Our observation teams watch forests, river plains and borders from hill tracks with no runway and often no road. We want a fixed-wing reconnaissance drone with its own ground launcher, set up by two people from one car.

1. Quantity: 60 sets a year.
2. Picture: live, by day and by night, from the horizon ahead to straight down, and able to turn to any bearing. The camera must not be what the aircraft lands on.
3. Endurance: 3 hours on one charge, at an average draw of 100 W. The supply is 14.8 V with an XT60 plug, to suit our chargers. We carry no liquid fuel.
4. Mass: aircraft under 5 kg at take-off; aircraft and launcher together no more than 13 kg.
5. Size: wing span up to 2.6 m. Packed for the car, no single item longer than 1.4 m.
6. Launch: from a patch of soft ground 2.5 m long, without a vehicle or outside power. Nobody should need more than 100 N of hand force to make the launcher ready. The operator stands at least 1.5 m away at release, and it must not go off by accident.
7. Landing: in a small clearing among trees, sinking at no more than 5 m/s, and also after the motor has failed.
8. Flight loads: gusts that load the wings to 2.5 times the aircraft's weight.
9. Weather: outdoor use all year, passing showers included.
10. Handling: it must be possible to make the propeller dead from outside before anyone touches it. Electronics and battery must be reachable in the field.
11. Maker: a light-engineering workshop. It has no room or staff for fibre lay-up, and sixty sets a year do not justify moulding or casting tools.

## Design

**Getting 4.5 kg into the air from 2.5 m of ground**

I start with the launch, because it loads everything else. I aim at a 4.5 kg aircraft with 0.62 m² of wing and body. At 14 m/s it needs a lift coefficient of 2 × 44 / (1.225 × 0.62 × 14²) = 0.59, which a plain wing gives with something in hand. Throwing it by hand would take 4.5 × 14² / 2 = 441 J over a metre of arm travel, or 441 N, and nobody can do that. A rail with rubber cords can, and it needs no outside power.

The carriage runs 1,343 mm. Eight cords of 9 mm pull 760 N when cocked and, by my estimate, 140 N at the end: 450 N × 1.343 m = 604 J. Aircraft and carriage, about 5.4 kg, need 5.4 × 14² / 2 = 529 J. The rest goes into the climb, friction and the cords' own mass. The price is the first instant: two cradles push with 315 N each, and 630 / 4.5 = 140 m/s², about 14 g.

Landing is the other end of the problem. With a glide ratio near 14, clearing 10 m trees takes 140 m, so a belly landing is out. A 1.5 m annular canopy with a drag coefficient of 2.2 gives √(2 × 44 / (1.225 × 2.2 × 1.77)) = 4.3 m/s. A 1.2 m canopy would sink at 5.4 m/s and fail.

**No tail**

A tailed aircraft of this wing area, with a tail of 0.08 m², needs an arm of about 0.5 × 0.62 × 0.27 / 0.08 = 1.05 m. That boom is awkward in the car and is the first thing to break under a parachute. I choose a flying wing with a deep centre body, two plug-in wings and winglets. It has to trim itself, so the trailing edge rises 3 mm at the kink and 8 mm at the tip, and the elevons stand about 4° up in cruise. The 1.23 kg battery sits as far aft as the wing joiner allows, for a balance point 363 mm behind the nose. I estimate that as 41 mm ahead of the neutral point, still to be tested.

**A skin without lay-up**

Printed wing skins would have to be pieced together over 870 mm. I form them from polycarbonate sheet instead, 0.68 mm on the wings and 0.8 mm on the body, then trim them on the router and paint them. Sheet that thin needs a skeleton: 1.5 mm phenolic laminate, laser cut, slotted together and bonded. Bending goes into carbon strips of 15 × 1 mm above and below the main spar.

In a 2.5 g gust each side lifts 55 N. Taken at the kink, 290 mm from the wing root, that is 16 N·m. The 16 × 14 mm carbon joiner has a section modulus of 166 mm³, so it sees 96 MPa at the root gap. A 6 mm pin sets each wing's incidence, and a sprung plunger clicks into its groove. Covers, elevons, winglets and frames are sintered PA12, where shape matters and 60 sets pay for no moulding tool.

The launch also pushes the battery aft with 1.23 × 140 = 172 N. Its stop plate therefore stands 0.5 mm ahead of the joiner's socket, which backs it up.

**A camera that hides**

Hung fixed below the belly, the 80 mm ball would reach 82 mm under the chord plane. The rail's top is at 67 mm, so it would strike the launcher, and later take the landing. I swing it up into a hooded well, where it lies about 10 mm inside the belly. The swing needs at most 0.37 kg × 9.81 × 0.05 m = 0.18 N·m. A worm-geared servo rated at 0.3 N·m does that and holds without current.

Pan and tilt are direct-drive motors of 0.04 and 0.03 N·m. A brass weight balances the head, since 0.15 kg hung 20 mm off the axis would take all of the tilt motor's 0.03 N·m. Pan runs on two 6801 bearings with a slip ring in the hollow shaft, and tilt on two 686 bearings in milled arms. The head carries a day camera and a thermal camera.

**Drive and control**

The folding 12 × 8 inch propeller sweeps 151 mm from its shaft and would strike the launcher's tail brackets, so the motor starts only after take-off. Cruise at 16 m/s and a 3 m/s climb need about 50 + 132 W in the air, some 300 W at the shaft. The outrunner's rated 0.35 N·m at 9,000 rpm gives 330 W. Two scoops bring in cooling air, which leaves round the motor.

An elevon at full deflection sees roughly 157 Pa × 0.018 m² × 0.021 m = 0.06 N·m. Its 0.6 N·m servo has ample torque; I pick it because it is only 10 mm thick.

**Cocking, holding, stopping**

The rail is a 6063 extrusion, 81 mm deep, in two 925 mm sections with a hinge and a latch. The carriage has eight 624 bearings over and under the flanges, with 0.6 mm of play for the extrusion's tolerance and the joint's step.

On a full drum of 27 mm radius, 4:1 gearing and a 90 mm crank ask for 760 × 27 / (4 × 90) = 57 N before losses. A hardened steel sear holds a roller that lies 3 mm above its pivot, so the cords pull the sear shut. Opening it takes 760 × 3 / 53 = 43 N on the lanyard, plus friction. A ball-detent pin through both brackets blocks the sear.

At the far end two ropes stop the carriage, with rubber buffers behind them. They are sized for 0.9 × 14² / 2 = 88 J. The recoil goes through a milled tail block and a 20 mm post to two hairpin stakes.

**Wiring, assembly and service**

One four-cell, 311 Wh pack feeds a power board. A loop key on the left shoulder cuts only the propeller drive, so autopilot and parachute latch stay alive. If the pack fails, a 50 g backup battery takes over. It stands in the foam block that keeps the pack against its stop, and its two CR123A lithium cells need no charger. It feeds the autopilot, the latch and the camera's swing servo at 4.8 V, just under the main supply's 5 V, so that it gives current only when that is gone. The autopilot then stows the camera and opens the parachute, and it won't arm unless the backup battery is plugged in. Each elevon servo has its own current-limited 5 V supply. Wing leads part at a six-pin plug in the root, and the gimbal's leads run through its hollow pivot. Rain can come in with the cooling air and through the slots in the camera's head, so the electronics there get a waterproof acrylic coating, with plugs, lenses and the heat sink's seat left bare.

The frame is bonded into the lower shell first, then the gimbal in its well, the trays and the harness, and then the upper shell closes the body. The motor goes in from behind on its mount. The power board hangs on the belly cover, with loops in its leads so that it can be lowered and unplugged. Taped shoulder panels open onto the autopilot and the radios. The battery comes out under the front hatch, after the backup battery has been unplugged and lifted out with its foam block.

**Against the brief**

- Picture: met ahead and downwards, with tilt from 5° above the horizon to 5° past straight down. Looking aft, the belly's crest at 44 mm hangs lower than the tilt axis at 42 mm and masks the horizon. That bearing stays open: the axis has to hang lower, or the teams must say whether they can spare it. The live link's range and ground receiver have still to be settled. The camera is stowed for landing in 90 / 60 = 1.5 s, on the backup battery if the main pack fails: met by calculation.
- Endurance: not met yet. Three hours at 100 W use 300 of 311 Wh, so there is almost no reserve, and frost takes more than that. Cruise needs 50 × 300 / 182 = 82 W at the shaft, and radios, gimbal and cameras 16 W: 98 W before motor losses, so over 100 W with them. The draw has to fall or the pack to grow, and the 100 W has still to be proved in flight.
- Supply: met, 14.8 V and XT60.
- Mass: to be tested. I estimate the aircraft at 4.5 kg; cables may bring it to about 4.75 kg, and the backup battery to 4.8 kg. The launcher's pieces, cords and stakes add up to nearly 8 kg. That makes about 12.65 kg for the set, close to the limit, so aircraft and set are to be weighed with the backup battery and the sear's block in place.
- Size: met. Span is 2.3 m; the longest items are a wing, 1.2 m corner to corner, and the rail, 1.1 m folded. The leg plate hangs below the rail, so its two thread-locked screws must come out before the rail folds flat. Hand screws without thread lock have to replace them.
- Launch patch: met, 2.15 m. Crank: about 65 N with losses, met; the stakes are driven with a mallet, and their hold in soft ground is to be tested. Distance: a 2.2 m lanyard, met. Exit speed: to be tested. At 4.8 kg it takes 5.7 × 14² / 2 = 559 J, leaving 45 J for climb, friction and cords; if that falls short, the cords must be stronger.
- Accidental release: not met yet. The pin and the self-closing sear guard against an unwanted release, but nothing prevents a shot without the aircraft, and the brake cannot absorb one. The launcher must never be fired empty. A sprung block must therefore keep the cocked sear shut until an aircraft seated in the cradles presses it aside. It can't simply stand in the sear's way, because the sear has to lift for its roller while the empty carriage is winched in. How the block drops in only after that, and how the aircraft reaches it, has still to be worked out.
- Landing: 4.3 × √(4.8 / 4.5) = 4.4 m/s at 4.8 kg, met by calculation; the opening and the skins' survival are to be tested. Wind carries it on the way down, so the opening height that still hits a small clearing has to be worked out. It works with a dead motor. A servo opens the latch, so with a dead main pack the canopy would stay shut but for the backup battery. That holds 2 × 3 V × 1.5 Ah = 9 Wh. A descent from 300 m lasts 300 / 4.4 = 68 s, and at 11 W, the most that the 5 V line takes, it needs 0.2 Wh. At 6 V that is 1.8 A, over the usual continuous 1.5 A for such cells, so their voltage under load must be calculated. The takeover is to be tested, in frost too. Its 50 g leave 0.2 kg under the limit.
- Gusts: met at the joiner, with 102 MPa at 4.8 kg against some 500 MPa for carbon tube. The launch's 14 g also bend the wings back, a load still to be calculated; the bonded wing is to be load-tested.
- Showers: not met yet. The wing roots and shoulder panels are taped, but the lids are not, and the scoops and the slots in the camera's head are open. The coating is there for what comes in by scoops and slots. Both lids still need a soft seal that doesn't hinder their opening. Only 0.05 mm lies between a lid and its ledge, so the ledges have to be lowered for it. Its pressure has to suit the 6 N spring under the parachute lid, and the bridle's slot in that lid's corner needs a closure that lets the cords go. Seals and coating are then to be tested.
- Dead propeller and field access: access is met, by hatch, panels and belly cover. The key switches two MOSFETs, which can fail closed, so the circuit must ensure that no single fault leaves the drive live.
- Workshop and volume: met for moulding and casting tools, as there are none. The glass tape along the leading-edge seams is still lay-up on a small scale: a self-adhesive tape has to replace it, or the maker has to agree. The skins do need forming tools, and the rail an extrusion die.

The model that follows still lacks the sear's block, the lids' seals and the coating. I won't release the set for use until all three are in and tried together with the backup battery, and the other points left open above are settled.

design.py (build123d, millimetres) builds the pieces and their assembly, and ends with product, the parts list, where each made piece names the folder of its shop programs. Its other words: bodies: what moves as one, the first standing still; joins: how the copies of a body hold; joints: a tree, each at 0 in the pose drawn; stops: copies that meet at the end of a range; loops: pins that close a linkage; couples: gears, screws, belts and cables; cables: drawn only; order: each copy with the way it comes from, and how far; show: about six seconds of the product at work; beside: lies by the product; digs: goes into the ground; yearly: how many are made in a year; spec: the ratings, loads, sizes and flows of such a product; drives: what moves each axis; balances: it walks, flies, swims or balances; unit: two parts of one bought reducer or screw. Part 1 of 5:

FILE: design.py
"""Flying-wing observation aircraft of 2.3 m span on its elastic launcher.

Aircraft frame: origin at the nose tip, x to the right wing, y forward, z up from the chord plane.
The launcher is drawn in the same frame; SITE pitches both onto the ground.
"""
from functools import cache
from math import cos, exp, hypot, pi, radians, sin, sqrt, tan

from build123d import *


# ---------------------------------------------------------------- outer form
RAIL_PITCH, NOSE_HEIGHT = 13, 382
SITE = Pos(0, 0, NOSE_HEIGHT) * Rot(RAIL_PITCH, 0, 0)

BODY_ROWS = [  # x, leading edge y, height of the back, depth of the belly
    (0, 0, 68, 44), (20, -4, 66, 43), (40, -17, 60, 41), (60, -39, 51, 37), (80, -66, 42, 32),
    (110, -106, 32, 25), (150, -150, 26, 18), (180, -175, 24, 15), (210, -196, 23, 14)]
BODY_STATIONS = [0, 6, 12, 18, 24, 30, 36, 43, 51, 60, 70, 82, 95, 110, 127, 146, 166, 188, 210]
ROOT_X, TAIL_Y, TAIL_FLAT, ROOT_TRAIL = 210, -600, 50, -565
SPINE_ROWS = [(-600, 57), (-560, 48), (-500, 31), (-420, 13), (-340, 3), (-260, 0)]  # y, rise over the back
SPINE_WIDTH = 29
WING_ROWS = [  # x, leading edge y, trailing edge y, height, depth, rise of the trailing edge
    (210, -196, -565, 23, 14, 0), (500, -342, -585, 15, 10, 3), (1080, -634, -796, 8, 7, 8)]  # the rise gives the reflex and washout that trim it
KINK_X, TIP_X = WING_ROWS[1][0], WING_ROWS[2][0]
DIHEDRAL, ROOT_GAP = 1.3, 0.8
BODY_WALL, WING_WALL, BOND = 0.8, 0.68, 0.15
CHORD_POINTS, NOSE_SEAM = 26, 0.25  # the seam is the glue line along a wing's leading edge
SEAM_TAPE, ROOT_TAPE = (0.12, 0.27), 20  # a tape's two faces over the skin; width of the tape on a wing's joint
UP, DOWN, RIGHT, LEFT = 1, -1, 1, -1


def curve(table):
    """A natural cubic spline through (x, value) pairs."""
    xs, vs = zip(*table)
    n, h = len(xs), [b - a for a, b in zip(xs, xs[1:])]
    bend = [0.0] * n
    for _ in range(60):
        for i in range(1, n - 1):
            kick = 6 * ((vs[i + 1] - vs[i]) / h[i] - (vs[i] - vs[i - 1]) / h[i - 1])
            bend[i] = (kick - h[i - 1] * bend[i - 1] - h[i] * bend[i + 1]) / (2 * (h[i - 1] + h[i]))

    def value(x):
        i = min(max(sum(x >= k for k in xs) - 1, 0), n - 2)
        b = (x - xs[i]) / h[i]
        a = 1 - b
        return a * vs[i] + b * vs[i + 1] + ((a ** 3 - a) * bend[i] + (b ** 3 - b) * bend[i + 1]) * h[i] ** 2 / 6
    return value


BODY_LEAD, BODY_BACK, BODY_BELLY = (curve([(-r[0], r[k]) for r in BODY_ROWS[:0:-1]] + [(r[0], r[k]) for r in BODY_ROWS]) for k in (1, 2, 3))
SPINE = curve(SPINE_ROWS)


def foil(s):
    """Height of the wing section at the share s of its chord; 1 at the crest."""
    return 2.82 * sqrt(max(s, 0)) * (1 - s) * (1 - s / 4)


def body_row(x):
    out = max(abs(x) - TAIL_FLAT, 0) / (ROOT_X - TAIL_FLAT)
    return BODY_LEAD(x), TAIL_Y + (ROOT_TRAIL - TAIL_Y) * out ** 1.5, BODY_BACK(x), BODY_BELLY(x), 0


def wing_row(x):
    a, b = WING_ROWS[:2] if abs(x) <= KINK_X else WING_ROWS[1:]
    return [u + (v - u) * (abs(x) - a[0]) / (b[0] - a[0]) for u, v in zip(a[1:], b[1:])]


class Form:
    """The outer surface of the body or of a wing, above (UP) and below (DOWN) its parting surface."""

    def __init__(self, row, wall, spine=False, seam=0.0):
        self.row, self.wall, self.spine, self.seam = row, wall, spine, seam

    def parting(self, x, y):
        lead, trail, *_, rise = self.row(x)
        return rise * ((lead - y) / (lead - trail)) ** 3

    def outer(self, x, y, side):
        lead, trail, back, belly, _ = self.row(x)
        s = (lead - y) / (lead - trail)
        z = (back if side == UP else belly) * foil(s) + self.wall * s + side * self.parting(x, y)
        if self.spine and side == UP and y < SPINE_ROWS[-1][0]:
            z += SPINE(y) * exp(-abs(x / SPINE_WIDTH) ** 3) * min((SPINE_ROWS[-1][0] - y) / 60, 1)
        return z

    def slopes(self, x, y, side, e=0.01):
        z = self.outer(x, y, side)
        return z, (self.outer(x + e, y, side) - self.outer(x - e, y, side)) / (2 * e), (self.outer(x, y + e, side) - self.outer(x, y - e, side)) / (2 * e)

    def z(self, x, y, side=UP, depth=0.0):
        """Height at (x, y) of the surface that lies depth under the outer one."""
        z, along_x, along_y = self.slopes(x, y, side)
        return side * (z - depth * sqrt(1 + along_x ** 2 + along_y ** 2))

    def inside(self, x, y, side, deeper=0.0):
        """Height of what is bonded to the inside of the skin."""
        return self.z(x, y, side, self.wall + BOND + deeper)

    def chord(self, x, side, depth=0.0):
        """Points from the leading to the trailing edge, depth under the outer surface."""
        lead, trail = self.row(x)[:2]
        sweep = (self.row(x + 0.01)[0] - self.row(x - 0.01)[0]) / 0.02
        points = [(x, lead - depth * hypot(1, sweep), -self.seam * (side == DOWN))]
        for k in range(1, CHORD_POINTS + 1):
            y = lead + (trail - lead) * (1 - cos(pi / 2 * k / CHORD_POINTS))
            z, along_x, along_y = self.slopes(x, y, side)
            step = depth * sqrt(1 + along_x ** 2 + along_y ** 2) / (1 + along_y ** 2)
            points.append((x, y + step * along_y, side * (z - step)) if k < CHORD_POINTS else (x, y, side * max(z - depth * hypot(1, along_x), side * self.parting(x, y))))
        return points

    def edge(self, x, side, depth=0.0):
        return Edge.make_spline(self.chord(x, side, depth), parameters=[k / CHORD_POINTS for k in range(CHORD_POINTS + 1)])

    def skin(self, stations, side, ruled=False):
        """One half shell, lofted through its chords."""
        return Solid.make_loft([band(self.edge(x, side), self.edge(x, side, self.wall)) for x in stations], ruled)

    def tape(self, x, above, below):
        """The section of a tape round the leading edge, that many chord points back on each side."""
        def run(side, count, depth):
            return Edge.make_spline(self.chord(x, UP, depth)[:1] + self.chord(x, side, depth)[1:count + 1], parameters=spaced(0, 1, count))
        runs = [[run(side, count, -lift) for lift in SEAM_TAPE] for side, count in ((UP, above), (DOWN, below))]
        return Wire([edge for inner, outer in runs for edge in (inner, Edge.make_line(inner @ 1, outer @ 1), outer)])

    def slab(self, box, side, top, bottom=None, floor=None, other=None, follow=0.0, steps=10):
        """A piece of the form over the box (x0, x1, y0, y1), from the depth top: to the depth bottom, to the level floor,
        or to the depth other under the opposite skin. follow sweeps its front with the leading edge."""
        x0, x1, y0, y1 = box

        def line(x, skin, depth):
            ys = spaced(y0, y1 + follow * self.row(x)[0], steps)
            if depth is None:
                return Edge.make_line((x, ys[0], floor), (x, ys[-1], floor))
            return Edge.make_spline([(x, y, self.z(x, y, skin, depth)) for y in ys], parameters=spaced(0, 1, steps))
        return Solid.make_loft([band(line(x, side, top), line(x, side, bottom) if other is None else line(x, -side, other)) for x in spaced(x0, x1, 14)])

    def seat(self, x, y, side, depth=0.0):
        """A place on the skin with its z pointing straight out."""
        _, along_x, along_y = self.slopes(x, y, side)
        return at((x, y, self.z(x, y, side)), (-along_x, -along_y, side), (1, 0, side * along_x)) * Pos(0, 0, -depth)


BODY, WING = Form(body_row, BODY_WALL, spine=True), Form(wing_row, WING_WALL, seam=NOSE_SEAM)
ACROSS_BODY = [-x for x in BODY_STATIONS[:0:-1]] + BODY_STATIONS


def spaced(a, b, steps):
    return [a + (b - a) * k / steps for k in range(steps + 1)]


def band(a, b):
    """The closed outline between two curves that run the same way."""
    return Wire([a, Edge.make_line(a @ 1, b @ 1), b, Edge.make_line(b @ 0, a @ 0)])


def wing_place(hand):
    """From a wing's own parting plane into the aircraft frame."""
    return Pos(hand * (ROOT_X + ROOT_GAP), 0, 0) * Rot(0, -hand * DIHEDRAL, 0) * Pos(-hand * ROOT_X, 0, 0)


# ---------------------------------------------------------------- features that many pieces use
X, Y, Z = Vector(1, 0, 0), Vector(0, 1, 0), Vector(0, 0, 1)
PLATE = 1.5
PILOT, PASS = 1.7, 2.4  # holes for 2.2 tapping screws
LEAD_IN, CUT = 0.3, Mode.SUBTRACT


def at(point, way, across=None):
    """A place whose z points along way."""
    return Location(Plane(origin=point, x_dir=across, z_dir=way))


def spot(place, x=0, y=0, z=0):
    return (place * Pos(x, y, z)).position


def rod(d, a, b, mode=Mode.ADD):
    run = Vector(b) - Vector(a)
    add(Solid.make_cylinder(d / 2, run.length, Plane(origin=a, z_dir=run)), mode=mode)


def bore(d, a, b):
    rod(d, a, b, CUT)


def seat_bore(d, a, b):
    """A bore with a lead-in chamfer at a."""
    bore(d, a, b)
    add(Solid.make_cone(d / 2 + LEAD_IN, d / 2 - LEAD_IN, 2 * LEAD_IN, Plane(origin=a, z_dir=Vector(b) - Vector(a))), mode=CUT)


def block(xs, ys, zs, mode=Mode.ADD, place=Location()):
    low = [min(v) for v in (xs, ys, zs)]
    add(place * Solid.make_box(*(abs(v[1] - v[0]) for v in (xs, ys, zs)), Plane(origin=low)), mode=mode)


def polygon(points):
    return Face(Wire.make_polygon(points))


def turned(profile, mode=Mode.ADD, place=Location()):
    """Revolves a closed (radius, z) profile about z."""
    add(place * Solid.revolve(polygon([(r, 0, z) for r, z in profile]), 360, Axis.Z), mode=mode)


def circle_of(radius, count, start=0):
    return [(radius * cos(radians(start + 360 * k / count)), radius * sin(radians(start + 360 * k / count))) for k in range(count)]


def corners(x, y, middle=(0, 0)):
    return [(middle[0] + i * x, middle[1] + k * y) for i in (1, -1) for k in (1, -1)]


def holes(d, points):
    with Locations(*points):
        Circle(d / 2, mode=CUT)


def outline(points, radius):
    """A sketch face through the points, with its corners rounded."""
    face = polygon(points)
    add(face.fillet_2d(radius, face.vertices()))


def flat(sketch, thickness=PLATE):
    with BuildPart() as piece:
        extrude(sketch.sketch, thickness, dir=Z)
    return piece.part


def handed(part, hand):
    """The right-hand piece as drawn, or its mirror image."""
    return part if hand == RIGHT else mirror(part, Plane.YZ)


OUTSIDE_UP = {UP: Location(), DOWN: Rot(180, 0, 0)}
BODY_TILT, WING_TILT = 2, 4.5  # a lower skin lies nose down on its forming tool


def body_lie(side):
    return Rot(BODY_TILT * (side == DOWN), 0, 0) * OUTSIDE_UP[side]


def wing_lie(hand, side):
    """Its leading edge stays level."""
    along = (hand * (TIP_X - ROOT_X), WING_ROWS[0][1] - WING_ROWS[-1][1], 0)
    return Location((0, 0, 0), along, hand * WING_TILT * (side == DOWN)) * OUTSIDE_UP[side]


def laid(place, part):
    """The piece as it lies in its machine."""
    with BuildPart() as piece:
        add(place * part)
    return piece.part


# ---------------------------------------------------------------- standard parts
SCREW_HEADS = {  # head diameter and height
    "ISO4762": {3: (5.5, 3), 5: (8.5, 5), 6: (10, 6)},
    "ISO7380": {3: (5.7, 1.65), 4: (7.6, 2.2), 5: (9.5, 2.75), 6: (10.5, 3.3)},
    "ISO7045": {2: (4, 1.6), 3: (5.6, 2.4)},
    "TAPPING": {2.2: (4.2, 1.8), 2.9: (5.5, 2.4)},
    "ISO10642": {3: (6.72, 1.86)}}
NUTS = {"ISO4032": {2: (4, 1.6, 1.6), 3: (5.5, 2.4, 2.4)}, "ISO10511": {3: (5.5, 2.4, 4), 4: (7, 3.2, 5), 5: (8, 4.7, 6.2), 6: (10, 5.2, 7)}}  # across flats, hexagon, height
WIDE_WASHER = (6.4, 18, 1.6)  # ISO 7093, M6
BEARINGS = {"686": (6, 13, 5, 8.2), "6801": (12, 21, 5, 14.9), "624": (4, 13, 5, 6.9), "6901": (12, 24, 6, 15.8)}  # bore, outside, width, inner ring


@cache
def make_screw(standard, d, length):
    head, high = SCREW_HEADS[standard][d]
    top = 0 if standard == "ISO10642" else high
    crown = {"ISO4762": [(head / 2, 0), (head / 2, high)], "ISO7380": [(head / 2, 0), (head / 2, 0.2 * high), (0.38 * head, 0.7 * high), (0.24 * head, high)],
             "ISO10642": [(head / 2, 0)]}.get(standard, [(head / 2, 0), (head / 2, 0.5 * high), (0.32 * head, high)])
    point = (0.1 * d, 0.8 * d) if standard == "TAPPING" else (0.38 * d, 0.12 * d)
    with BuildPart() as screw:
        turned([(0, -length), (point[0], -length), (d / 2, point[1] - length), (d / 2, top - high), *crown, (0, top)])
        with BuildSketch(Plane.XY.offset(top)):
            RegularPolygon(0.34 * d, 6)
        extrude(amount=-0.55 * high, mode=CUT)
    return screw.part


@cache
def make_nut(standard, d):
    flats, hexagon, high = NUTS[standard][d]
    with BuildPart() as nut:
        with BuildSketch():
            RegularPolygon(flats / 2, 6, major_radius=False)
        extrude(amount=hexagon)
        rod(0.93 * flats, (0, 0, 0), (0, 0, high))
        bore(d, (0, 0, 0), (0, 0, high))
    return nut.part


@cache
def make_wing_nut(shank=0):
    """M6; with a shank it is a wing screw."""
    with BuildPart() as nut:
        turned([(0, 0), (6, 0), (4.8, 7.8), (0, 7.8)])
        with BuildSketch(Plane.XZ):
            add(polygon([(k * x, z) for k in (1, -1) for x, z in [(5, 2.8), (11.5, 7.2), (15, 13.8), (10, 15.6), (4, 7)][::k]]))
        extrude(amount=1.2, both=True)
        rod(6, (0, 0, -shank), (0, 0, 0 if shank else 16), Mode.ADD if shank else CUT)
    return nut.part


@cache
def make_ring(inside, outside, length, start=0):
    """Washers, tubes, magnets, pins and bearing rings."""
    with BuildPart() as ring:
        turned([(inside / 2, start), (outside / 2, start), (outside / 2, start + length), (inside / 2, start + length)])
    return ring.part


def make_bearing(size, ring=None):
    inside, outside, width, shoulder = BEARINGS[size]
    return make_ring(shoulder + 0.2 if ring == "outer" else inside, shoulder if ring == "inner" else outside, width)


# ---------------------------------------------------------------- centre body: shells and covers
class Opening:
    """A round-cornered opening in a skin, with its flush cover and the frame that is bonded under it."""
    GAP, FLANGE, COVER, FRAME = 0.6, 5, 0.9, 1.2

    def __init__(self, form, side, place, width, length, radius, screws=(), ledge=4):
        self.form, self.side, self.place, self.size, self.ledge = form, side, place, (width, length, radius), ledge
        self.screws = [(spot(place, *p).X, spot(place, *p).Y) for p in screws]
        reach = [spot(place, *p) for p in corners(width / 2 + 7, length / 2 + 7)]
        self.box = (min(p.X for p in reach), max(p.X for p in reach), min(p.Y for p in reach), max(p.Y for p in reach))

    def face(self, grow=0):
        width, length, radius = self.size
        w, l = width / 2 + grow, length / 2 + grow
        face = polygon([(w, l), (-w, l), (-w, -l), (w, -l)])
        return self.place * face.fillet_2d(radius + grow, face.vertices())

    def prism(self, grow=0):
        return Solid.extrude(Pos(0, 0, -60) * self.face(grow), (0, 0, 150))

    def window(self, margin=0):
        """What the frame's ledge and screw ears leave open."""
        window = self.prism(-self.ledge - margin)
        for x, y in self.screws:
            window -= Solid.make_cylinder(3.6 + margin, 170, Plane(origin=(x, y, -70)))
        return window

    def seats(self, depth=None):
        return [self.form.seat(x, y, self.side, self.form.wall + 0.1 - self.COVER if depth is None else depth) for x, y in self.screws]

    def cover(self, stiff=0):
        under = self.form.wall + 0.1
        add(self.form.slab(self.box, self.side, under - self.COVER, under) & self.prism(-self.GAP))
        if stiff:
            add(self.form.slab(self.box, self.side, under / 2, under + stiff) & self.window(1.5))
        for seat in self.seats():
            bore(PASS, spot(seat, z=1), spot(seat, z=-3))

    def frame(self):
        top = self.form.wall + BOND
        add(self.form.slab(self.box, self.side, top, top + self.FRAME) & (self.prism(self.FLANGE) - self.window()))
        for seat in self.seats(top):
            rod(5.5, spot(seat, z=-0.5), spot(seat, z=-6.5))
            bore(PILOT, spot(seat, z=1), spot(seat, z=-7))


HATCH = Opening(BODY, UP, Pos(0, -228), 92, 212, 42)
CHUTE = Opening(BODY, UP, Pos(-116, -438), 114, 176, 8, ledge=2)
PANELS = {hand: Opening(BODY, UP, Pos(hand * 108, -264), 68, 104, 8) for hand in (RIGHT, LEFT)}
BELLY = Opening(BODY, DOWN, Pos(0, -442), 76, 140, 8, corners(33, 64))
WELL = Opening(BODY, DOWN, Pos(0, -97.5), 100, 139, 35)  # the camera swings out of it
BRIDLE_HOLES, BRIDLE_FIN_Y, EYE_HOLE = [(59, -280), (-59, -280)], -415, 9
FIN_SLOT = Opening(BODY, UP, Pos(0, BRIDLE_FIN_Y), 6, 30, 2)
SCOOP_SLOT = Opening(BODY, UP, Pos(20.3, -512), 9, 26, 4.4)
INLET, INLET_HOLE = (125, -191), 16
ARMING, ARMING_HOLE = (-107, -183), 13
PITOT, PITOT_STEMS, PITOT_HOLE = (-86, -140), (0, -8), 4.5
JOINER_Y, JOINER_Z, PIN_Y, LOCK_X, LOCK_HOLE = -330, 4.5, -470, 201, 7
MOUNT_Y, MOUNT_BOLT_X, MOUNT_HEAD_HOLE = -593, 15.4, 6.5
UPPER_HOLES = [(*p, EYE_HOLE) for p in BRIDLE_HOLES] + [(0, MOUNT_Y, MOUNT_HEAD_HOLE), (*ARMING, ARMING_HOLE)]
LOWER_HOLES = ([(*INLET, INLET_HOLE)] + [(PITOT[0], PITOT[1] + y, PITOT_HOLE) for y in PITOT_STEMS]
               + [(k * x, y, d) for x, y, d in ((LOCK_X, PIN_Y, LOCK_HOLE), (MOUNT_BOLT_X, MOUNT_Y, MOUNT_HEAD_HOLE)) for k in (RIGHT, LEFT)])
SHELL_CUTS = {UP: ([FIN_SLOT, SCOOP_SLOT, HATCH, CHUTE, *PANELS.values()], UPPER_HOLES), DOWN: ([BELLY, WELL], LOWER_HOLES)}


def make_body_shell(side):
    openings, round_holes = SHELL_CUTS[side]
    with BuildPart() as shell:
        add(BODY.skin(ACROSS_BODY, side))
        add([o.prism() for o in openings] + [Solid.make_cylinder(d / 2, 150, Plane(origin=(x, y, -60))) for x, y, d in round_holes], mode=CUT)
    return laid(body_lie(side), shell.part)


def make_nose_tape():
    """It bridges the butt joint of the two shells"""
    end = ROOT_X - ROOT_TAPE / 2 - 1
    with BuildPart() as tape:
        add(Solid.make_loft([BODY.tape(x, 3, 3) for x in [-end, *ACROSS_BODY[1:-1], end]]))
    return tape.part


def make_root_tape(hand):
    """It seals the joint of body and wing, and is peeled off to take the wing away."""
    half, reach = ROOT_TAPE / 2, (CHORD_POINTS, 8)
    with BuildPart() as tape:
        add(Solid.make_loft([BODY.tape(x, *reach) for x in spaced(ROOT_X - half, ROOT_X - 0.3, 2)] + [wing_place(RIGHT) * WING.tape(x, *reach) for x in (ROOT_X + 0.3, ROOT_X + half)], True))
    return handed(tape.part, hand)


LID_LEAN = 30  # both lids come off at this angle from upright, out of their tongues
LID_WAY = sin(radians(LID_LEAN)), cos(radians(LID_LEAN))
KNOB_Y, KNOB_SEAT, KNOB_PAD, KNOB_SHANK = -322, 61, 53.5, 12


def tongue(x, y, way):
    """A slanted finger that hooks under a frame's ledge; way is +1 at a front edge."""
    top, run = BODY.z(x, y) - 0.6, way * 7 * tan(radians(LID_LEAN))
    add(Solid.extrude(polygon([(x - 5, y, top - 0.9), (x - 5, y - way * 4, top - 0.9), (x - 5, y - way * 2.5 + run, top - 7.9), (x - 5, y + run, top - 7.9)]), (10, 0, 0)))


def make_front_hatch():
    with BuildPart() as hatch:
        HATCH.cover(stiff=0.9)
        tongue(0, HATCH.box[3] - 7 - HATCH.ledge - 1.6, 1)
        rod(11, (0, KNOB_Y, KNOB_PAD), (0, KNOB_Y, KNOB_SEAT))
        bore(3.5, (0, KNOB_Y, KNOB_PAD), (0, KNOB_Y, KNOB_SEAT + 2))
    return hatch.part


def make_hatch_frame():
    rear = HATCH.box[2] + 7
    with BuildPart() as frame:
        HATCH.frame()
        block((-7, 7), (rear - 4, rear + 2), (KNOB_PAD - 5, BODY.z(7, rear - 4, UP, 1.4)))
        block((-7, 7), (rear, KNOB_Y + 5), (KNOB_PAD - 5, KNOB_PAD))
        bore(4, (0, KNOB_Y, KNOB_PAD - 5), (0, KNOB_Y, KNOB_PAD))
    return frame.part


def make_hatch_screw():
    with BuildPart() as knob:
        turned([(0, -KNOB_SHANK), (1.5, -KNOB_SHANK), (1.5, 0), (5, 0), (5, 3), (0, 3)])
        with BuildSketch(Plane.YZ):
            outline([(-5, 1), (5, 1), (6, 17), (-6, 17)], 2)
        extrude(amount=1.5, both=True)
    return knob.part


def make_shoulder_panel(hand):
    with BuildPart() as panel:
        PANELS[RIGHT].cover(stiff=0.4)
    return handed(panel.part, hand)


PANEL_TAPE = 12


def make_panel_tape(hand):
    """It holds the panel and seals its joint, and is peeled off to reach the boards."""
    panel = PANELS[RIGHT]
    with BuildPart() as tape:
        add(BODY.slab(panel.box, UP, -0.3, -0.1) & (panel.prism(PANEL_TAPE / 2) - panel.prism(-PANEL_TAPE / 2)))
    return handed(tape.part, hand)


EYE_D, EYE_PROUD, EYE_BORE, EYE_MOUTH, EYE_LENGTH, EYE_DEEP = 8.4, 0.3, 2, 3, 30, 7


def make_panel_frame(hand):
    """A block joins it to the longeron, as the eye of a front bridle leg: the cord is knotted under it, and its round mouth keeps the cord off the skin's edge"""
    panel, (x, y), bonded = PANELS[RIGHT], BRIDLE_HOLES[0], BODY_WALL + BOND
    seat, throat = BODY.seat(x, y, UP), EYE_BORE / 2
    with BuildPart() as frame:
        panel.frame()
        add(BODY.slab((LONGERON_X + PLATE / 2 + BOND, panel.box[0] + 3, y - EYE_LENGTH / 2, y + EYE_LENGTH / 2), UP, bonded + 0.05, EYE_DEEP))
        rod(EYE_D, spot(seat, z=-bonded - 0.3), spot(seat, z=EYE_PROUD))
        with BuildSketch(Plane(seat * Rot(90, 0, 0))):
            with BuildLine():
                Polyline((throat + EYE_MOUTH, EYE_PROUD), (0, EYE_PROUD), (0, -EYE_DEEP - 1), (throat, -EYE_DEEP - 1), (throat, EYE_PROUD - EYE_MOUTH))
                RadiusArc((throat, EYE_PROUD - EYE_MOUTH), (throat + EYE_MOUTH, EYE_PROUD), EYE_MOUTH)
            make_face()
        revolve(axis=Axis(seat), mode=CUT)
    return handed(frame.part, hand)


# ---------------------------------------------------------------- parachute bay
LATCH = Pos(-95, -364, 15)  # top of the servo case, on its output axis
LATCH_LUGS, LATCH_LUG_Z, LATCH_ARM_Z, LATCH_ARM = (8.5, -19.5), -6, 4.2, 18
LATCH_LEAD = (-122, -349, -6)
RISER_SLOT, LID_TONGUES, TUB_WALL = (-64, -354), (-150, -85), 1
LATCH_BAY = Opening(BODY, UP, Pos(-100.5, -364), 55, 54, 5)  # its wall keeps cloth and cords off latch and spring
PACK_OUTLINE = [(-61.5, -392), (-129, -392), (-129, -353), (-170.5, -353), (-170.5, -517.5), (-61.5, -517.5)]
PILOT_CHUTE, PILOT_CHUTE_DEEP = Opening(BODY, UP, Pos(-114, -448), 84, 84, 14), 6
LID_SPRING_AT, LID_SPRING_D, LID_SPRING_WIRE, LID_SPRING_FITTED, LID_SPRING_FREE = (-110, -381, 5), 10, 0.7, 17, 34  # 6 N lift the lid's front into the airflow


def make_parachute_lid():
    hook = LATCH.position
    with BuildPart() as lid:
        CHUTE.cover(stiff=0.9)
        for x in LID_TONGUES:
            tongue(x, CHUTE.box[2] + 7 + CHUTE.ledge + 1.6, -1)
        foot = hook.Z + LATCH_ARM_Z - 0.1
        block((hook.X - 4, hook.X + 4), (hook.Y - 23.5, hook.Y - 20), (foot - 3, BODY.z(hook.X - 4, hook.Y - 23.5, UP, 0.5)))
        with BuildSketch(Plane.XZ.offset(12 - hook.Y)):  # the arm climbs the ramp and draws the lid down
            add(polygon([(hook.X + x, foot + z) for x, z in ((-4, -3), (10, -3), (10, -1.8), (3, 0), (-4, 0))]))
        extrude(amount=11.5, dir=-Y)
        add(Pos(*LID_SPRING_AT) * make_ring(0, LID_SPRING_D + 3, 10, LID_SPRING_FITTED) & BODY.slab(CHUTE.box, UP, 0.5, floor=0))
        bore(9, (*RISER_SLOT, 20), (*RISER_SLOT, 60))
    return lid.part


def make_parachute_tub():
    """Its wall is flush with the lid's ledge, so that nothing overhangs the pack."""
    rear, front, bonded = CHUTE.box[2] + 7 + CHUTE.ledge, CHUTE.box[3] - 7 - CHUTE.ledge, BODY_WALL + BOND
    with BuildPart() as tub:
        add(BODY.slab(CHUTE.box, UP, bonded, bonded + CHUTE.FRAME) & CHUTE.prism(CHUTE.FLANGE))
        add(BODY.slab(CHUTE.box, UP, 1.5, other=bonded) & CHUTE.prism(TUB_WALL - CHUTE.ledge))
        add(CHUTE.window(), mode=CUT)
        add(BODY.slab(CHUTE.box, UP, 2.3, other=bonded + 0.1) & (LATCH_BAY.prism() - LATCH_BAY.prism(-TUB_WALL)) & CHUTE.prism(TUB_WALL / 2 - CHUTE.ledge))
        for x in LID_TONGUES:
            block((x - 5.6, x + 5.6), (rear - 2, rear + 1), (BODY.z(x, rear) - 9.5, BODY.z(x, rear) - 3.4), CUT)
        for x in LATCH_LUGS:
            lug = spot(LATCH, x, 0, LATCH_LUG_Z)
            block((lug.X - 2.3, lug.X + 2.3), (lug.Y - 4, front + 0.5), (lug.Z - 7, lug.Z))
            bore(PILOT, lug, lug - Z * 7)
        seat = Vector(LID_SPRING_AT)
        block((lug.X - 2.3, lug.X + 2.3), (seat.Y, lug.Y - 3), (lug.Z - 7, seat.Z))
        rod(LID_SPRING_D + 3, (seat.X, seat.Y, lug.Z - 7), seat)
        rod(LID_SPRING_D - 2 * LID_SPRING_WIRE - 0.2, seat, seat + Z * 9)
        bore(8, Vector(LATCH_LEAD) + Y * 2, Vector(LATCH_LEAD) - Y * 4)
    return tub.part


def make_lid_spring():
    return make_ring(LID_SPRING_D - 2 * LID_SPRING_WIRE, LID_SPRING_D, LID_SPRING_FITTED)


def make_parachute():
    """4.5 kg sink under it at 4.3 m/s; it is packed by hand to 0.3 g/cm3."""
    plan = polygon([(x, y, -50) for x, y in PACK_OUTLINE])
    with BuildPart() as canopy:
        add(BODY.slab(CHUTE.box, UP, 1.9, other=BODY_WALL + 0.05) & Solid.extrude(plan.fillet_2d(6, plan.vertices()), (0, 0, 120)))
        add(BODY.slab(PILOT_CHUTE.box, UP, 0, PILOT_CHUTE_DEEP + 0.3) & PILOT_CHUTE.prism(4), mode=CUT)
    return canopy.part


def make_pilot_chute():
    """Its crown is bonded under the lid, which takes it into the airflow; there it pulls the 1.2 N pack with 11 N."""
    with BuildPart() as canopy:
        add(BODY.slab(PILOT_CHUTE.box, UP, 1.85, PILOT_CHUTE_DEEP) & PILOT_CHUTE.prism())
    return canopy.part


def make_latch_servo():
    with BuildPart() as case:
        block((-17, 6), (-6, 6), (-24, 0))
        block((-21.5, 10.5), (-5.5, 5.5), (LATCH_LUG_Z, LATCH_LUG_Z + 1.5))
        for x in LATCH_LUGS:
            bore(PASS, (x, 0, LATCH_LUG_Z), (x, 0, LATCH_LUG_Z + 2))
        bore(5.1, (0, 0, -5), (0, 0, 0))
    return case.part


def make_latch_arm():
    with BuildPart() as arm:
        rod(5, (0, 0, -4.9), (0, 0, LATCH_ARM_Z))
        with BuildSketch(Plane.XY.offset(LATCH_ARM_Z)):
            with Locations((0, (3.5 - LATCH_ARM) / 2)):
                SlotOverall(LATCH_ARM + 3.5, 7, rotation=90)
        extrude(amount=2)
    return arm.part


# ---------------------------------------------------------------- fittings on the back and belly
FIN_WEB = 26  # underside of its cross web


def make_bridle_fin():
    """It stands through the skin on a web, which takes the bridle's pull to both longerons."""
    y, foot, under = BRIDLE_FIN_Y, BODY.z(0, BRIDLE_FIN_Y), BODY_WALL + BOND
    with BuildPart() as fin:
        with BuildSketch(Plane.YZ):
            outline([(y + 14, foot - 4), (y - 4, foot + 15), (y - 11, foot + 15), (y - 14, foot - 4)], 2)
        extrude(amount=2.5, both=True)
        add(BODY.slab((-8, 8, y - 20, y + 20), UP, under, under + 1.5))
        add(BODY.slab((1 - BAY_HALF, BAY_HALF - 1, y - 2, y + 2), UP, under + 0.3, floor=FIN_WEB))
        for hand in (RIGHT, LEFT):
            add(BODY.slab((*sorted((hand * (BAY_HALF - 2), hand * BAY_HALF)), y - 12, y + 12), UP, under + 0.1, floor=FIN_WEB - 6))
        bore(4, (-3, y - 3, foot + 5), (3, y - 3, foot + 5))
    return fin.part


# Cooling air comes in by both scoops, passes the radio's heat sink and the motor controller, and leaves through and round the motor.
SCOOP_ROWS = [(-497, 22, 43, 10), (-520, 21, 44, 9), (-550, 16, 45, 5)]  # y, x, z, radius
INLET_ROWS = [(-178, 125, -17.5, 12), (-194, 125, -17.5, 11.5), (-212, 125, -16, 6)]


def make_scoop(rows, side, box):
    def cone(wall, past):
        return Solid.make_loft([Wire.make_circle(r - wall, Plane(origin=(x, y + past * (k == 0), z), x_dir=X, z_dir=Y)) for k, (y, x, z, r) in enumerate(rows)])
    with BuildPart() as scoop:
        add(cone(0, 0))
        add(cone(1.4, 1), mode=CUT)
        add(BODY.slab(box, side, -BOND, floor=5), mode=CUT)
    return scoop.part


def make_air_scoop():
    return make_scoop(SCOOP_ROWS, UP, (4, 38, -556, -490))


def make_radio_scoop():
    return make_scoop(INLET_ROWS, DOWN, (110, 140, -218, -172))


def make_arming_socket():
    with BuildPart() as socket:
        turned([(3.6, 2), (8, 2), (8, 0.2), (5.7, 0.2), (5.7, -12), (0, -12), (0, -8), (3.6, -8)])
    return socket.part


def make_arming_plug():
    with BuildPart() as plug:
        turned([(0, -7.9), (3.62, -7.9), (3.62, 2), (5, 2), (5, 5), (0, 5)])
        with Locations(Pos(0, 0, 11.5) * Rot(0, 90, 0)):
            Torus(7, 2.5)
    return plug.part


def make_pitot():
    """Total pressure leaves by the front stem, static pressure by the rear one."""
    total, static = PITOT_STEMS
    with BuildPart() as pitot:
        for y in PITOT_STEMS:
            rod(3, (0, y, -8), (0, y, 12))
        with BuildSketch(Plane.XY.offset(0.2)):
            with Locations((0, static / 2)):
                SlotCenterToCenter(-static, 9, rotation=90)
        extrude(amount=1.2)
        rod(4.5, (0, static - 3, 12), (0, 40, 12))
        bore(1.5, (0, total - 1, 12), (0, 40, 12))
        bore(0.8, (-3, static, 12), (3, static, 12))
        for y in PITOT_STEMS:
            bore(1.2, (0, y, -8), (0, y, 12))
    return pitot.part


# ---------------------------------------------------------------- body frame
FRONT_Y, MAIN_Y, REAR_Y, STOP_Y = -173.75, -342.75, -534, -319.75
LONGERON_X, SHOULDER_X = 52.25, 151
SOCKET_D, JOINER_D, WING_SOCKET, PIN_D = 18, 16, 152, 6
PLUG_Y, PLUG_Z, PLUG_SIZE = -410, 3, (23, 8)
BAY_FLOOR, TRAY_TOP = -30, -8.5
BATTERY, PAD, BLOCK_THICK = (80, 111, 65), 3, 20
BATTERY_Y = STOP_Y + PLATE / 2 + PAD + BATTERY[1] / 2  # as far aft as the joiner lets it: the aircraft then balances 363 behind its nose
XT60, XT60_AT = (16, 8), (24, 42)
PUSH_RIB_X = (60, 94)


def upright(a, way):
    """The place of a plate that stands on the line from a along way."""
    way = Vector(*way, 0).normalized()
    return at((*a, 0), way.cross(Z), way) * Pos(0, 0, -PLATE / 2)


def rib_line(x):
    return upright((x, 0), (0, -1))


def bulkhead_line(y):
    return upright((0, y), (1, 0))


def room(form, line, u, side, deeper=0.0):
    """How far a plate on that line reaches toward a skin."""
    return side * min(side * form.inside(p.X, p.Y, side, deeper) for p in (spot(line, u, 0, 0), spot(line, u, 0, PLATE)))


def web(form, line, stations, deeper=0.0):
    """The face of a plate between both skins: one arc from each station to the next."""
    edges = []
    for side in (UP, DOWN):
        for a, b in zip(stations, stations[1:]):
            p, q, r = (Vector(u, room(form, line, u, side, deeper)) for u in (a, (a + b) / 2, b))
            edges.append(Edge.make_line(p, r) if abs(2 * q.Y - p.Y - r.Y) < 0.06 else Edge.make_three_point_arc(p, q, r))
    edges += [Edge.make_line(*[(u, room(form, line, u, side, deeper)) for side in (UP, DOWN)]) for u in (stations[0], stations[-1])]
    add(Face(Wire(edges)))


def rib_stations(form, x, nose=8, end=None):
    lead, trail = form.row(x)[:2]
    front, back = nose - lead, -end if end else 0.08 * (trail - lead) - trail
    return [front + (back - front) * t ** 2.2 for t in spaced(0, 1, 7)]


def middle(form, line, u):
    return (room(form, line, u, UP) + room(form, line, u, DOWN)) / 2


def lighten(form, line, stations, most=40, rim=4.5):
    for u in stations:
        holes(min(int(room(form, line, u, UP) - room(form, line, u, DOWN) - 2 * rim), most), [(u, middle(form, line, u))])


def notch(u, level, side, width=PLATE + 0.2):
    """Half of an egg-crate joint, open to that side."""
    with Locations((u, level + side * 49.95)):
        Rectangle(width, 100, mode=CUT)


def across(half):
    return [-half, *(x for x in ACROSS_BODY if abs(x) < half - 4), half]


def root_holes(drop):
    """Joiner socket, incidence pin and wing plug, lower by drop in a wing's own frame."""
    holes(SOCKET_D + 2 * BOND, [(-JOINER_Y, JOINER_Z - drop)])
    holes(PIN_D + 2 * BOND, [(-PIN_Y, JOINER_Z - drop)])
    with Locations((-PLUG_Y, PLUG_Z - drop)):
        Rectangle(PLUG_SIZE[0] + 2 * BOND, PLUG_SIZE[1] + 2 * BOND, mode=CUT)


RIB_FACE = ROOT_X - PLATE - BOND
HATCH_FRAME_X = HATCH.size[0] / 2 + Opening.FLANGE + 0.4
FRONT_WAY, NOSE_WAY, LONGERON_WAYS, CROSS_WAY = (26, 20), 82, (222, 276, 385, 430, 470, 505), (JOINER_Y, 27)
MAIN_WAYS = [(26, 30, 26), (26, -18, 24), (80, -6, 22), (120, -1, 24), (185, 0, 20)]  # x, z, diameter
MOTOR_WAY, SHOULDER_WAYS = (0, 19), [(y, 7) for y in (-215, -255, -295)]


def make_front_bulkhead():
    line = bulkhead_line(FRONT_Y)
    with BuildSketch() as plate:
        web(BODY, line, across(SHOULDER_X - PLATE / 2 - BOND))
        notch(0, 46, UP, 2 * HATCH_FRAME_X)
        lighten(BODY, line, (-NOSE_WAY, NOSE_WAY), rim=7)
        holes(24, corners(FRONT_WAY[0], 18, (0, FRONT_WAY[1] - 18)))
    return flat(plate)


def make_main_bulkhead():
    line = bulkhead_line(MAIN_Y)
    with BuildSketch() as plate:
        web(BODY, line, across(RIB_FACE))
        for x in (LONGERON_X, -LONGERON_X):
            notch(x, JOINER_Z, DOWN)
        for x, z, d in MAIN_WAYS:
            holes(d, [(x, z), (-x, z)])
    return flat(plate)


def make_rear_bulkhead():
    with BuildSketch() as plate:
        web(BODY, bulkhead_line(REAR_Y), across(RIB_FACE))
        holes(36, [MOTOR_WAY])
    return flat(plate)


def make_longeron():
    line = rib_line(LONGERON_X)
    with BuildSketch() as plate:
        web(BODY, line, spaced(PLATE / 2 + BOND - FRONT_Y, -REAR_Y - PLATE / 2 - BOND, 5))
        notch(-MAIN_Y, JOINER_Z, UP)
        holes(SOCKET_D + 2 * BOND, [(-JOINER_Y, JOINER_Z)])
        holes(36, [(u, 18) for u in LONGERON_WAYS[:2]])
        lighten(BODY, line, LONGERON_WAYS[2:], 32, 6)
        with Locations((-CROSS_WAY[0], CROSS_WAY[1])):
            SlotOverall(20, 14, rotation=90, mode=CUT)
    return flat(plate)


def make_shoulder_rib():
    line = rib_line(SHOULDER_X)
    with BuildSketch() as plate:
        web(BODY, line, rib_stations(BODY, SHOULDER_X, 14, JOINER_Y + SOCKET_D / 2 + BOND))
        holes(22, [(-y, z) for y, z in SHOULDER_WAYS])
    return flat(plate)


@cache
def make_push_rib(x):
    """It stiffens the trailing edge where a cradle pushes."""
    with BuildSketch() as plate:
        web(BODY, rib_line(x), [PLATE / 2 + BOND - REAR_Y, -body_row(x)[1] - 12])
    return flat(plate)


def make_body_root_rib():
    line = rib_line(ROOT_X - PLATE / 2)
    with BuildSketch() as plate:
        web(BODY, line, rib_stations(BODY, ROOT_X - PLATE / 2))
        root_holes(0)
        lighten(BODY, line, (235, 265, 297, 370), rim=6)
    return flat(plate)


BAY_HALF = LONGERON_X - PLATE / 2 - BOND
STRAP_WIDTH, STRAP_THICK, BAY_Y = 20, 1.2, (FRONT_Y + STOP_Y) / 2


def make_battery_tray():
    with BuildSketch() as plate:
        Rectangle(2 * BAY_HALF, FRONT_Y - STOP_Y - PLATE - 2 * BOND)
        with Locations((0, BATTERY_Y - BAY_Y)), GridLocations(BATTERY[0] + STRAP_THICK, 0, 2, 1):
            RectangleRounded(3, STRAP_WIDTH + 2, 1, mode=CUT)
        with GridLocations(36, 76, 2, 2):
            RectangleRounded(24, 44, 6, mode=CUT)
    return flat(plate)


def make_battery_stop():
    with BuildSketch() as plate:
        outline([(-BAY_HALF, BAY_FLOOR - PLATE), (BAY_HALF, BAY_FLOOR - PLATE), (BAY_HALF, 38), (35, 48), (-35, 48), (-BAY_HALF, 38)], 1)
        with Locations(XT60_AT):
            Rectangle(XT60[0] + 2 * BOND, XT60[1] + 2 * BOND, mode=CUT)
    return flat(plate)


def make_battery_pad():
    with BuildSketch() as pad:
        RectangleRounded(BATTERY[0] - 6, 24, 4)
    return flat(pad, PAD)


BATTERY_GAP = FRONT_Y - PLATE / 2 - BATTERY_Y - BATTERY[1] / 2
BLOCK_Y = FRONT_Y - (PLATE + BATTERY_GAP) / 2
BACKUP, BACKUP_X = (38, 20, 40), -13  # the backup battery stands in the block's pocket


def make_battery_block():
    """It is squeezed in ahead of the battery, keeps that against its stop, and so closes on the backup battery."""
    with BuildSketch() as foam:
        RectangleRounded(BATTERY[0] - 6, BATTERY_GAP + 2, 4)
        holes(16, [(22, 0)])
        with Locations((BACKUP_X, 0)):
            RectangleRounded(BACKUP[0] - 0.04, BACKUP[1] - 0.04, 2, mode=CUT)
    return flat(foam, BLOCK_THICK)


def make_battery():
    with BuildPart() as pack:
        Box(*BATTERY, align=(Align.CENTER, Align.CENTER, Align.MIN))
        fillet(pack.edges(), 3)
    return pack.part


def make_battery_strap():
    with BuildPart() as strap:
        with BuildSketch(Plane.XZ):
            with Locations((0, (BATTERY[2] - PLATE) / 2)):
                RectangleRounded(BATTERY[0] + 2 * STRAP_THICK, BATTERY[2] + PLATE + 2 * STRAP_THICK, STRAP_THICK + 0.3)
                RectangleRounded(BATTERY[0], BATTERY[2] + PLATE, 0.3, mode=CUT)
        extrude(amount=STRAP_WIDTH / 2, both=True)
    return strap.part


def make_socket(size):
    """The fixed half of a plug: it stands in a plate whose outer face is z = 0."""
    w, h = size
    with BuildPart() as socket:
        block((-w / 2, w / 2), (-h / 2, h / 2), (-12, 0))
        block((-w / 2 - 2, w / 2 + 2), (-h / 2 - 1, h / 2 + 1), (-PLATE - 2.1, -PLATE - 0.1))
        block((1.2 - w / 2, w / 2 - 1.2), (1.2 - h / 2, h / 2 - 1.2), (-7, 0), CUT)
    return socket.part


def make_plug(size, grip=0.0):
    w, h = size
    with BuildPart() as plug:
        block((-w / 2, w / 2), (-h / 2, h / 2), (0.05, 13))
        block((1.2 - w / 2, w / 2 - 1.2), (1.2 - h / 2 - grip, h / 2 - 1.2 + grip), (-6.5, 0.05))
    return plug.part


LOCK_BASE, PIN_GROOVE, PLUNGER_D, PLUNGER_PIN, PLUNGER_STROKE = -9.5, 3.6, 6, 3, 3
PLUNGER_TOP, PLUNGER_END = -3.3, -16  # from the incidence pin's axis


def make_wing_lock():
    """It takes the incidence pin; a sprung plunger clicks into the pin's groove, and its knob stands out until it has."""
    half = RIB_FACE - LOCK_X
    with BuildPart() as lock:
        block((-half, half), (-8, 8), (LOCK_BASE, 5))
        bore(PIN_D + 0.3, (-half, 0, 0), (half, 0, 0))
        bore(PLUNGER_D + 0.2, (0, 0, LOCK_BASE), (0, 0, PLUNGER_TOP))
        bore(PLUNGER_PIN + 0.4, (0, 0, LOCK_BASE), (0, 0, 0))
    return lock.part


def make_lock_plunger():
    return make_ring(PLUNGER_PIN + 0.06, PLUNGER_D, PLUNGER_TOP - PLUNGER_END, PLUNGER_END)


def make_plunger_pin():
    r, tip = PLUNGER_PIN / 2, -PIN_GROOVE / 2 - 0.1
    with BuildPart() as pin:
        turned([(0, tip), (r - 0.2, tip), (r, tip - 0.2), (r, PLUNGER_END), (3, PLUNGER_END), (3, PLUNGER_END - 3), (5.5, PLUNGER_END - 5), (5.5, PLUNGER_END - 7), (0, PLUNGER_END - 7)])
    return pin.part


PIN_START, PIN_LENGTH, PIN_NOSE = 192, 54, 4
GROOVE_FROM, GROOVE_WIDTH = LOCK_X - PIN_START - 1.6, 3.2


def make_incidence_pin():
    """Its tapered nose pushes the plunger back."""
    r, groove = PIN_D / 2, PIN_GROOVE / 2
    with BuildPart() as pin:
        turned([(0, 0), (r / 2, 0), (r, PIN_NOSE), (r, GROOVE_FROM), (groove, GROOVE_FROM), (groove, GROOVE_FROM + GROOVE_WIDTH), (r, GROOVE_FROM + GROOVE_WIDTH),
                (r, PIN_LENGTH), (0, PIN_LENGTH)])
    return pin.part


def make_wing_socket():
    with BuildPart() as socket:
        turned([(JOINER_D / 2 + 0.05, 0), (SOCKET_D / 2, 0), (SOCKET_D / 2, WING_SOCKET), (0, WING_SOCKET), (0, WING_SOCKET - 2), (JOINER_D / 2 + 0.05, WING_SOCKET - 2)])
    return socket.part


# ---------------------------------------------------------------- avionics
TRAY_X, TRAY_Y, TRAY_LENGTH = (LONGERON_X + SHOULDER_X) / 2, -260, 118
AUTOPILOT, AUTOPILOT_SIZE, AUTOPILOT_HOLES = (-108, -278), (62, 66), (26, 28)
DAMPER_D, DAMPER_HIGH, BOARD, BOARD_CORNER = 8, 6, 1.6, 3
MODULES = {  # middle, size; each has an ear at both ends
    "Video radio": ((123, -279), (40, 58, 14)), "Command radio": ((82, -283), (28, 44, 8)), "Gimbal controller": ((98, -235.5), (40, 28, 7))}
POWER_AT, POWER_SIZE, POWER_HOLES = (0, -412, -14), (56, 66), (24, 29)
ESC_AT, ESC_SIZE, PHASE_PLUG_AT, PHASE_PLUG, PHASE_SOCKET = (0, -478, -11), (30, 48, 10), (-6, -467), (15, 7, 17), 5
REGULATOR_AT, REGULATOR_SIZE, SINK_AT, SINK_SIZE, SINK_FINS = (135, -224), (22, 28, 8), (130, -272), (26, 40, 14), 8
PILOT_PLUGS = {  # middle and turn of each socket on its board
    "power": (11, -28, 180), "motor": (-3, -28, 180), "latch": (-14, -28, 180), "left wing": (-26, -12, 90), "right wing": (26, -14, 270), "radio": (26, -2, 270),
    "gimbal": (26, 11, 270), "satellite": (-10, 28, 0), "airspeed": (10, 28, 0), "retract": (-26, 6, 90), "backup": (26, 20, 270)}
POWER_PLUGS = {"battery": (8, 26, 0), "motor": (8, -26, 0), "autopilot": (-23, 0, 90), "key": (-12, -28, 180), "payload": (-12, 28, 0), "servos": (-24, -13.5, 90)}
XT60_PITCH = 7.2


def ears(name):
    (x, y), size = MODULES[name]
    return [(x, y + k * (size[1] / 2 + 4)) for k in (1, -1)]


def make_tray(hand):
    with BuildSketch() as plate:
        with Locations((hand * TRAY_X, TRAY_Y)):
            Rectangle(SHOULDER_X - LONGERON_X - PLATE - 2 * BOND, TRAY_LENGTH)
        if hand == LEFT:
            holes(3.4, corners(*AUTOPILOT_HOLES, AUTOPILOT))
            holes(40, [AUTOPILOT])
        else:
            holes(3.4, [p for name in MODULES for p in ears(name)])
            holes(22, [p for p, _ in MODULES.values()])
    return flat(plate)


def make_board(size, pitch):
    with BuildSketch() as board:
        RectangleRounded(*size, BOARD_CORNER)
        holes(3.2, corners(*pitch))
    return flat(board, BOARD)


def make_module(size, eared=False):
    with BuildPart() as module:
        Box(*size, align=(Align.CENTER, Align.CENTER, Align.MIN))
        fillet(module.edges().filter_by(Axis.Z), 2)
        if eared:
            with BuildSketch():
                SlotCenterToCenter(size[1] + 8, 8, rotation=90)
                holes(3.4, [(0, k * (size[1] / 2 + 4)) for k in (1, -1)])
            extrude(amount=1.5)
    return module.part


def make_motor_controller():
    (x, y), (wide, long, _) = PHASE_PLUG_AT, PHASE_PLUG
    with BuildPart() as controller:
        add(make_module(ESC_SIZE))
        with BuildSketch(Plane.XY.offset(ESC_SIZE[2])):
            with Locations((x - ESC_AT[0], y - ESC_AT[1])):
                RectangleRounded(wide - 0.04, long - 0.04, 2)
        extrude(amount=-PHASE_SOCKET, mode=CUT)
    return controller.part


def make_heat_sink():
    wide, long, high = SINK_SIZE
    with BuildPart() as sink:
        block((-wide / 2, wide / 2), (-long / 2, long / 2), (0, 2))
        with BuildSketch():
            with GridLocations((wide - 1) / (SINK_FINS - 1), 0, SINK_FINS, 1):
                Rectangle(1, long)
        extrude(amount=high)
    return sink.part


@cache
def make_damper():
    """Tapped at z = 0, with a stud on top."""
    with BuildPart() as damper:
        turned([(1.5, 0), (DAMPER_D / 2, 0), (DAMPER_D / 2, DAMPER_HIGH), (1.5, DAMPER_HIGH), (1.5, DAMPER_HIGH + 4.5), (0, DAMPER_HIGH + 4.5), (0, 4.2), (1.5, 4.2)])
    return damper.part


def make_belly_frame():
    with BuildPart() as frame:
        BELLY.frame()
    return frame.part


def make_belly_cover():
    """It carries the power board and the motor controller; their leads have loops, so that it hangs 50 clear to be plugged."""
    posts = corners(*POWER_HOLES, POWER_AT)
    with BuildPart() as cover:
        BELLY.cover(stiff=0.6)
        with BuildSketch(Plane.XY.offset(-50)):
            with Locations(*posts):
                Circle(3.3)
        stands = extrude(amount=50 + POWER_AT[2], mode=Mode.PRIVATE)
        with BuildSketch(Plane.XY.offset(-50)):
            with Locations(*corners(10, 18, ESC_AT)):
                Rectangle(5, 14)
        stands += extrude(amount=50 + ESC_AT[2], mode=Mode.PRIVATE)
        add(stands & BODY.slab(BELLY.box, DOWN, 1.1, floor=0))
        for x, y in posts:
            bore(2.2, (x, y, POWER_AT[2]), (x, y, POWER_AT[2] - 8.4))
    return cover.part


# ---------------------------------------------------------------- wings, each in its own frame
ELEVON_X, ELEVON_SHARE, ELEVON_GAP, HINGE_GAP, ELEVON_BEVEL = (501, 912), 0.8, 2, 0.4, 27
ELEVON_UP, ELEVON_DOWN = 30, 20  # both stand 4 degrees up in cruise and 7 at launch
TAPE_WIDTH, TAPE_THICK = 14, 0.2

HORN_X, HORN_DROP, HORN_THICK, SERVO_AHEAD, SERVO_DROP = 640, 22, 3, 56, 6.5
ELEVON_WALL, HORN_RIB = 0.9, (HORN_X - 14, HORN_X + 6)  # the elevon is solid over its horn
SERVO_LUGS, SERVO_LUG_X, LINK_HOLE = (-11.5, 25.5), 19, 2.2
ROOT_RIB_X, PIN_RIB_X, SOCKET_RIB_X, KINK_RIB_X, SERVO_RIB_X = ROOT_X + PLATE / 2, 241, 360, KINK_X - PLATE / 2, 745
END_RIB_X, INNER_TIP_X, OUTER_TIP_X = ELEVON_X[1] + PLATE / 2 + 0.2, 1062, TIP_X - PLATE / 2
WINGLET_PINS, WINGLET_MAGNET, WINGLET_VENTS, MAGNET_D = [(-682, 0.5), (-738, 2.5)], (-700, 1), [(-718, 1.5), (-660, 0.5)], 8  # y, z
LEAD_WAYS = {SOCKET_RIB_X: -470, KINK_RIB_X: -502}


def hinge_point(x, ahead=0):
    lead, trail = wing_row(x)[:2]
    y = lead + ELEVON_SHARE * (trail - lead) + ahead
    return Vector(x, y, WING.z(x, y) + 0.1 + TAPE_THICK / 2)


def hinge_frame(hand):
    """x along the elevon's hinge line, y forward, at the horn."""
    a, b = (Vector(hand * p.X, p.Y, p.Z) for p in (hinge_point(HORN_X), hinge_point(ELEVON_X[1])))
    along = (b - a).normalized() * hand
    return at(a, along.cross(Z.cross(along)), along)


def servo_place(hand):
    return hinge_frame(hand) * Pos(0, SERVO_AHEAD, -SERVO_DROP)


def servo_opening(hand):
    place = servo_place(hand)
    p, along = spot(place, hand * 15, 6.5), spot(place, 1) - spot(place)
    return Opening(WING, DOWN, at((p.X, p.Y, 0), Z, (along.X, along.Y, 0)), 60, 54, 6, corners(24.5, 21.5))


SERVO_BAYS = {hand: servo_opening(hand) for hand in (RIGHT, LEFT)}
# The main spar runs in one piece from root to tip between two carbon caps, which take the bending; the middle spar halves the skins' widest panels.
SPARS = {  # from, to, the ribs that cross it
    "main": ((ROOT_X + 0.4, -235), (INNER_TIP_X - 1.15, -666), [ROOT_RIB_X, SOCKET_RIB_X, KINK_RIB_X, SERVO_RIB_X, END_RIB_X]),
    "middle": ((ROOT_X + 0.4, -385), (598, -505), [ROOT_RIB_X, SOCKET_RIB_X, KINK_RIB_X]),
    "inner rear": ((ROOT_X + PLATE + 0.1, -499), (KINK_X - PLATE - 0.1, -532), [SOCKET_RIB_X]),
    "outer rear": (*[(x, hinge_point(x, 3).Y) for x in (KINK_X + 0.4, END_RIB_X - 1.15)], [])}
CAP_WIDTH, CAP_THICK = 15, 1


def spar_y(name, x):
    (x0, y0), (x1, y1), _ = SPARS[name]
    return y0 + (y1 - y0) * (x - x0) / (x1 - x0)


def crossing_slot(name):
    """Width of the slots where that spar and a rib cross at a slant."""
    slant = spar_y(name, 0) - spar_y(name, 1)
    return round(PLATE * (hypot(1, slant) + slant) + 0.1, 2)


CAP_HALF = CAP_WIDTH / 2 * hypot(1, spar_y("main", 1) - spar_y("main", 0))  # along the chord
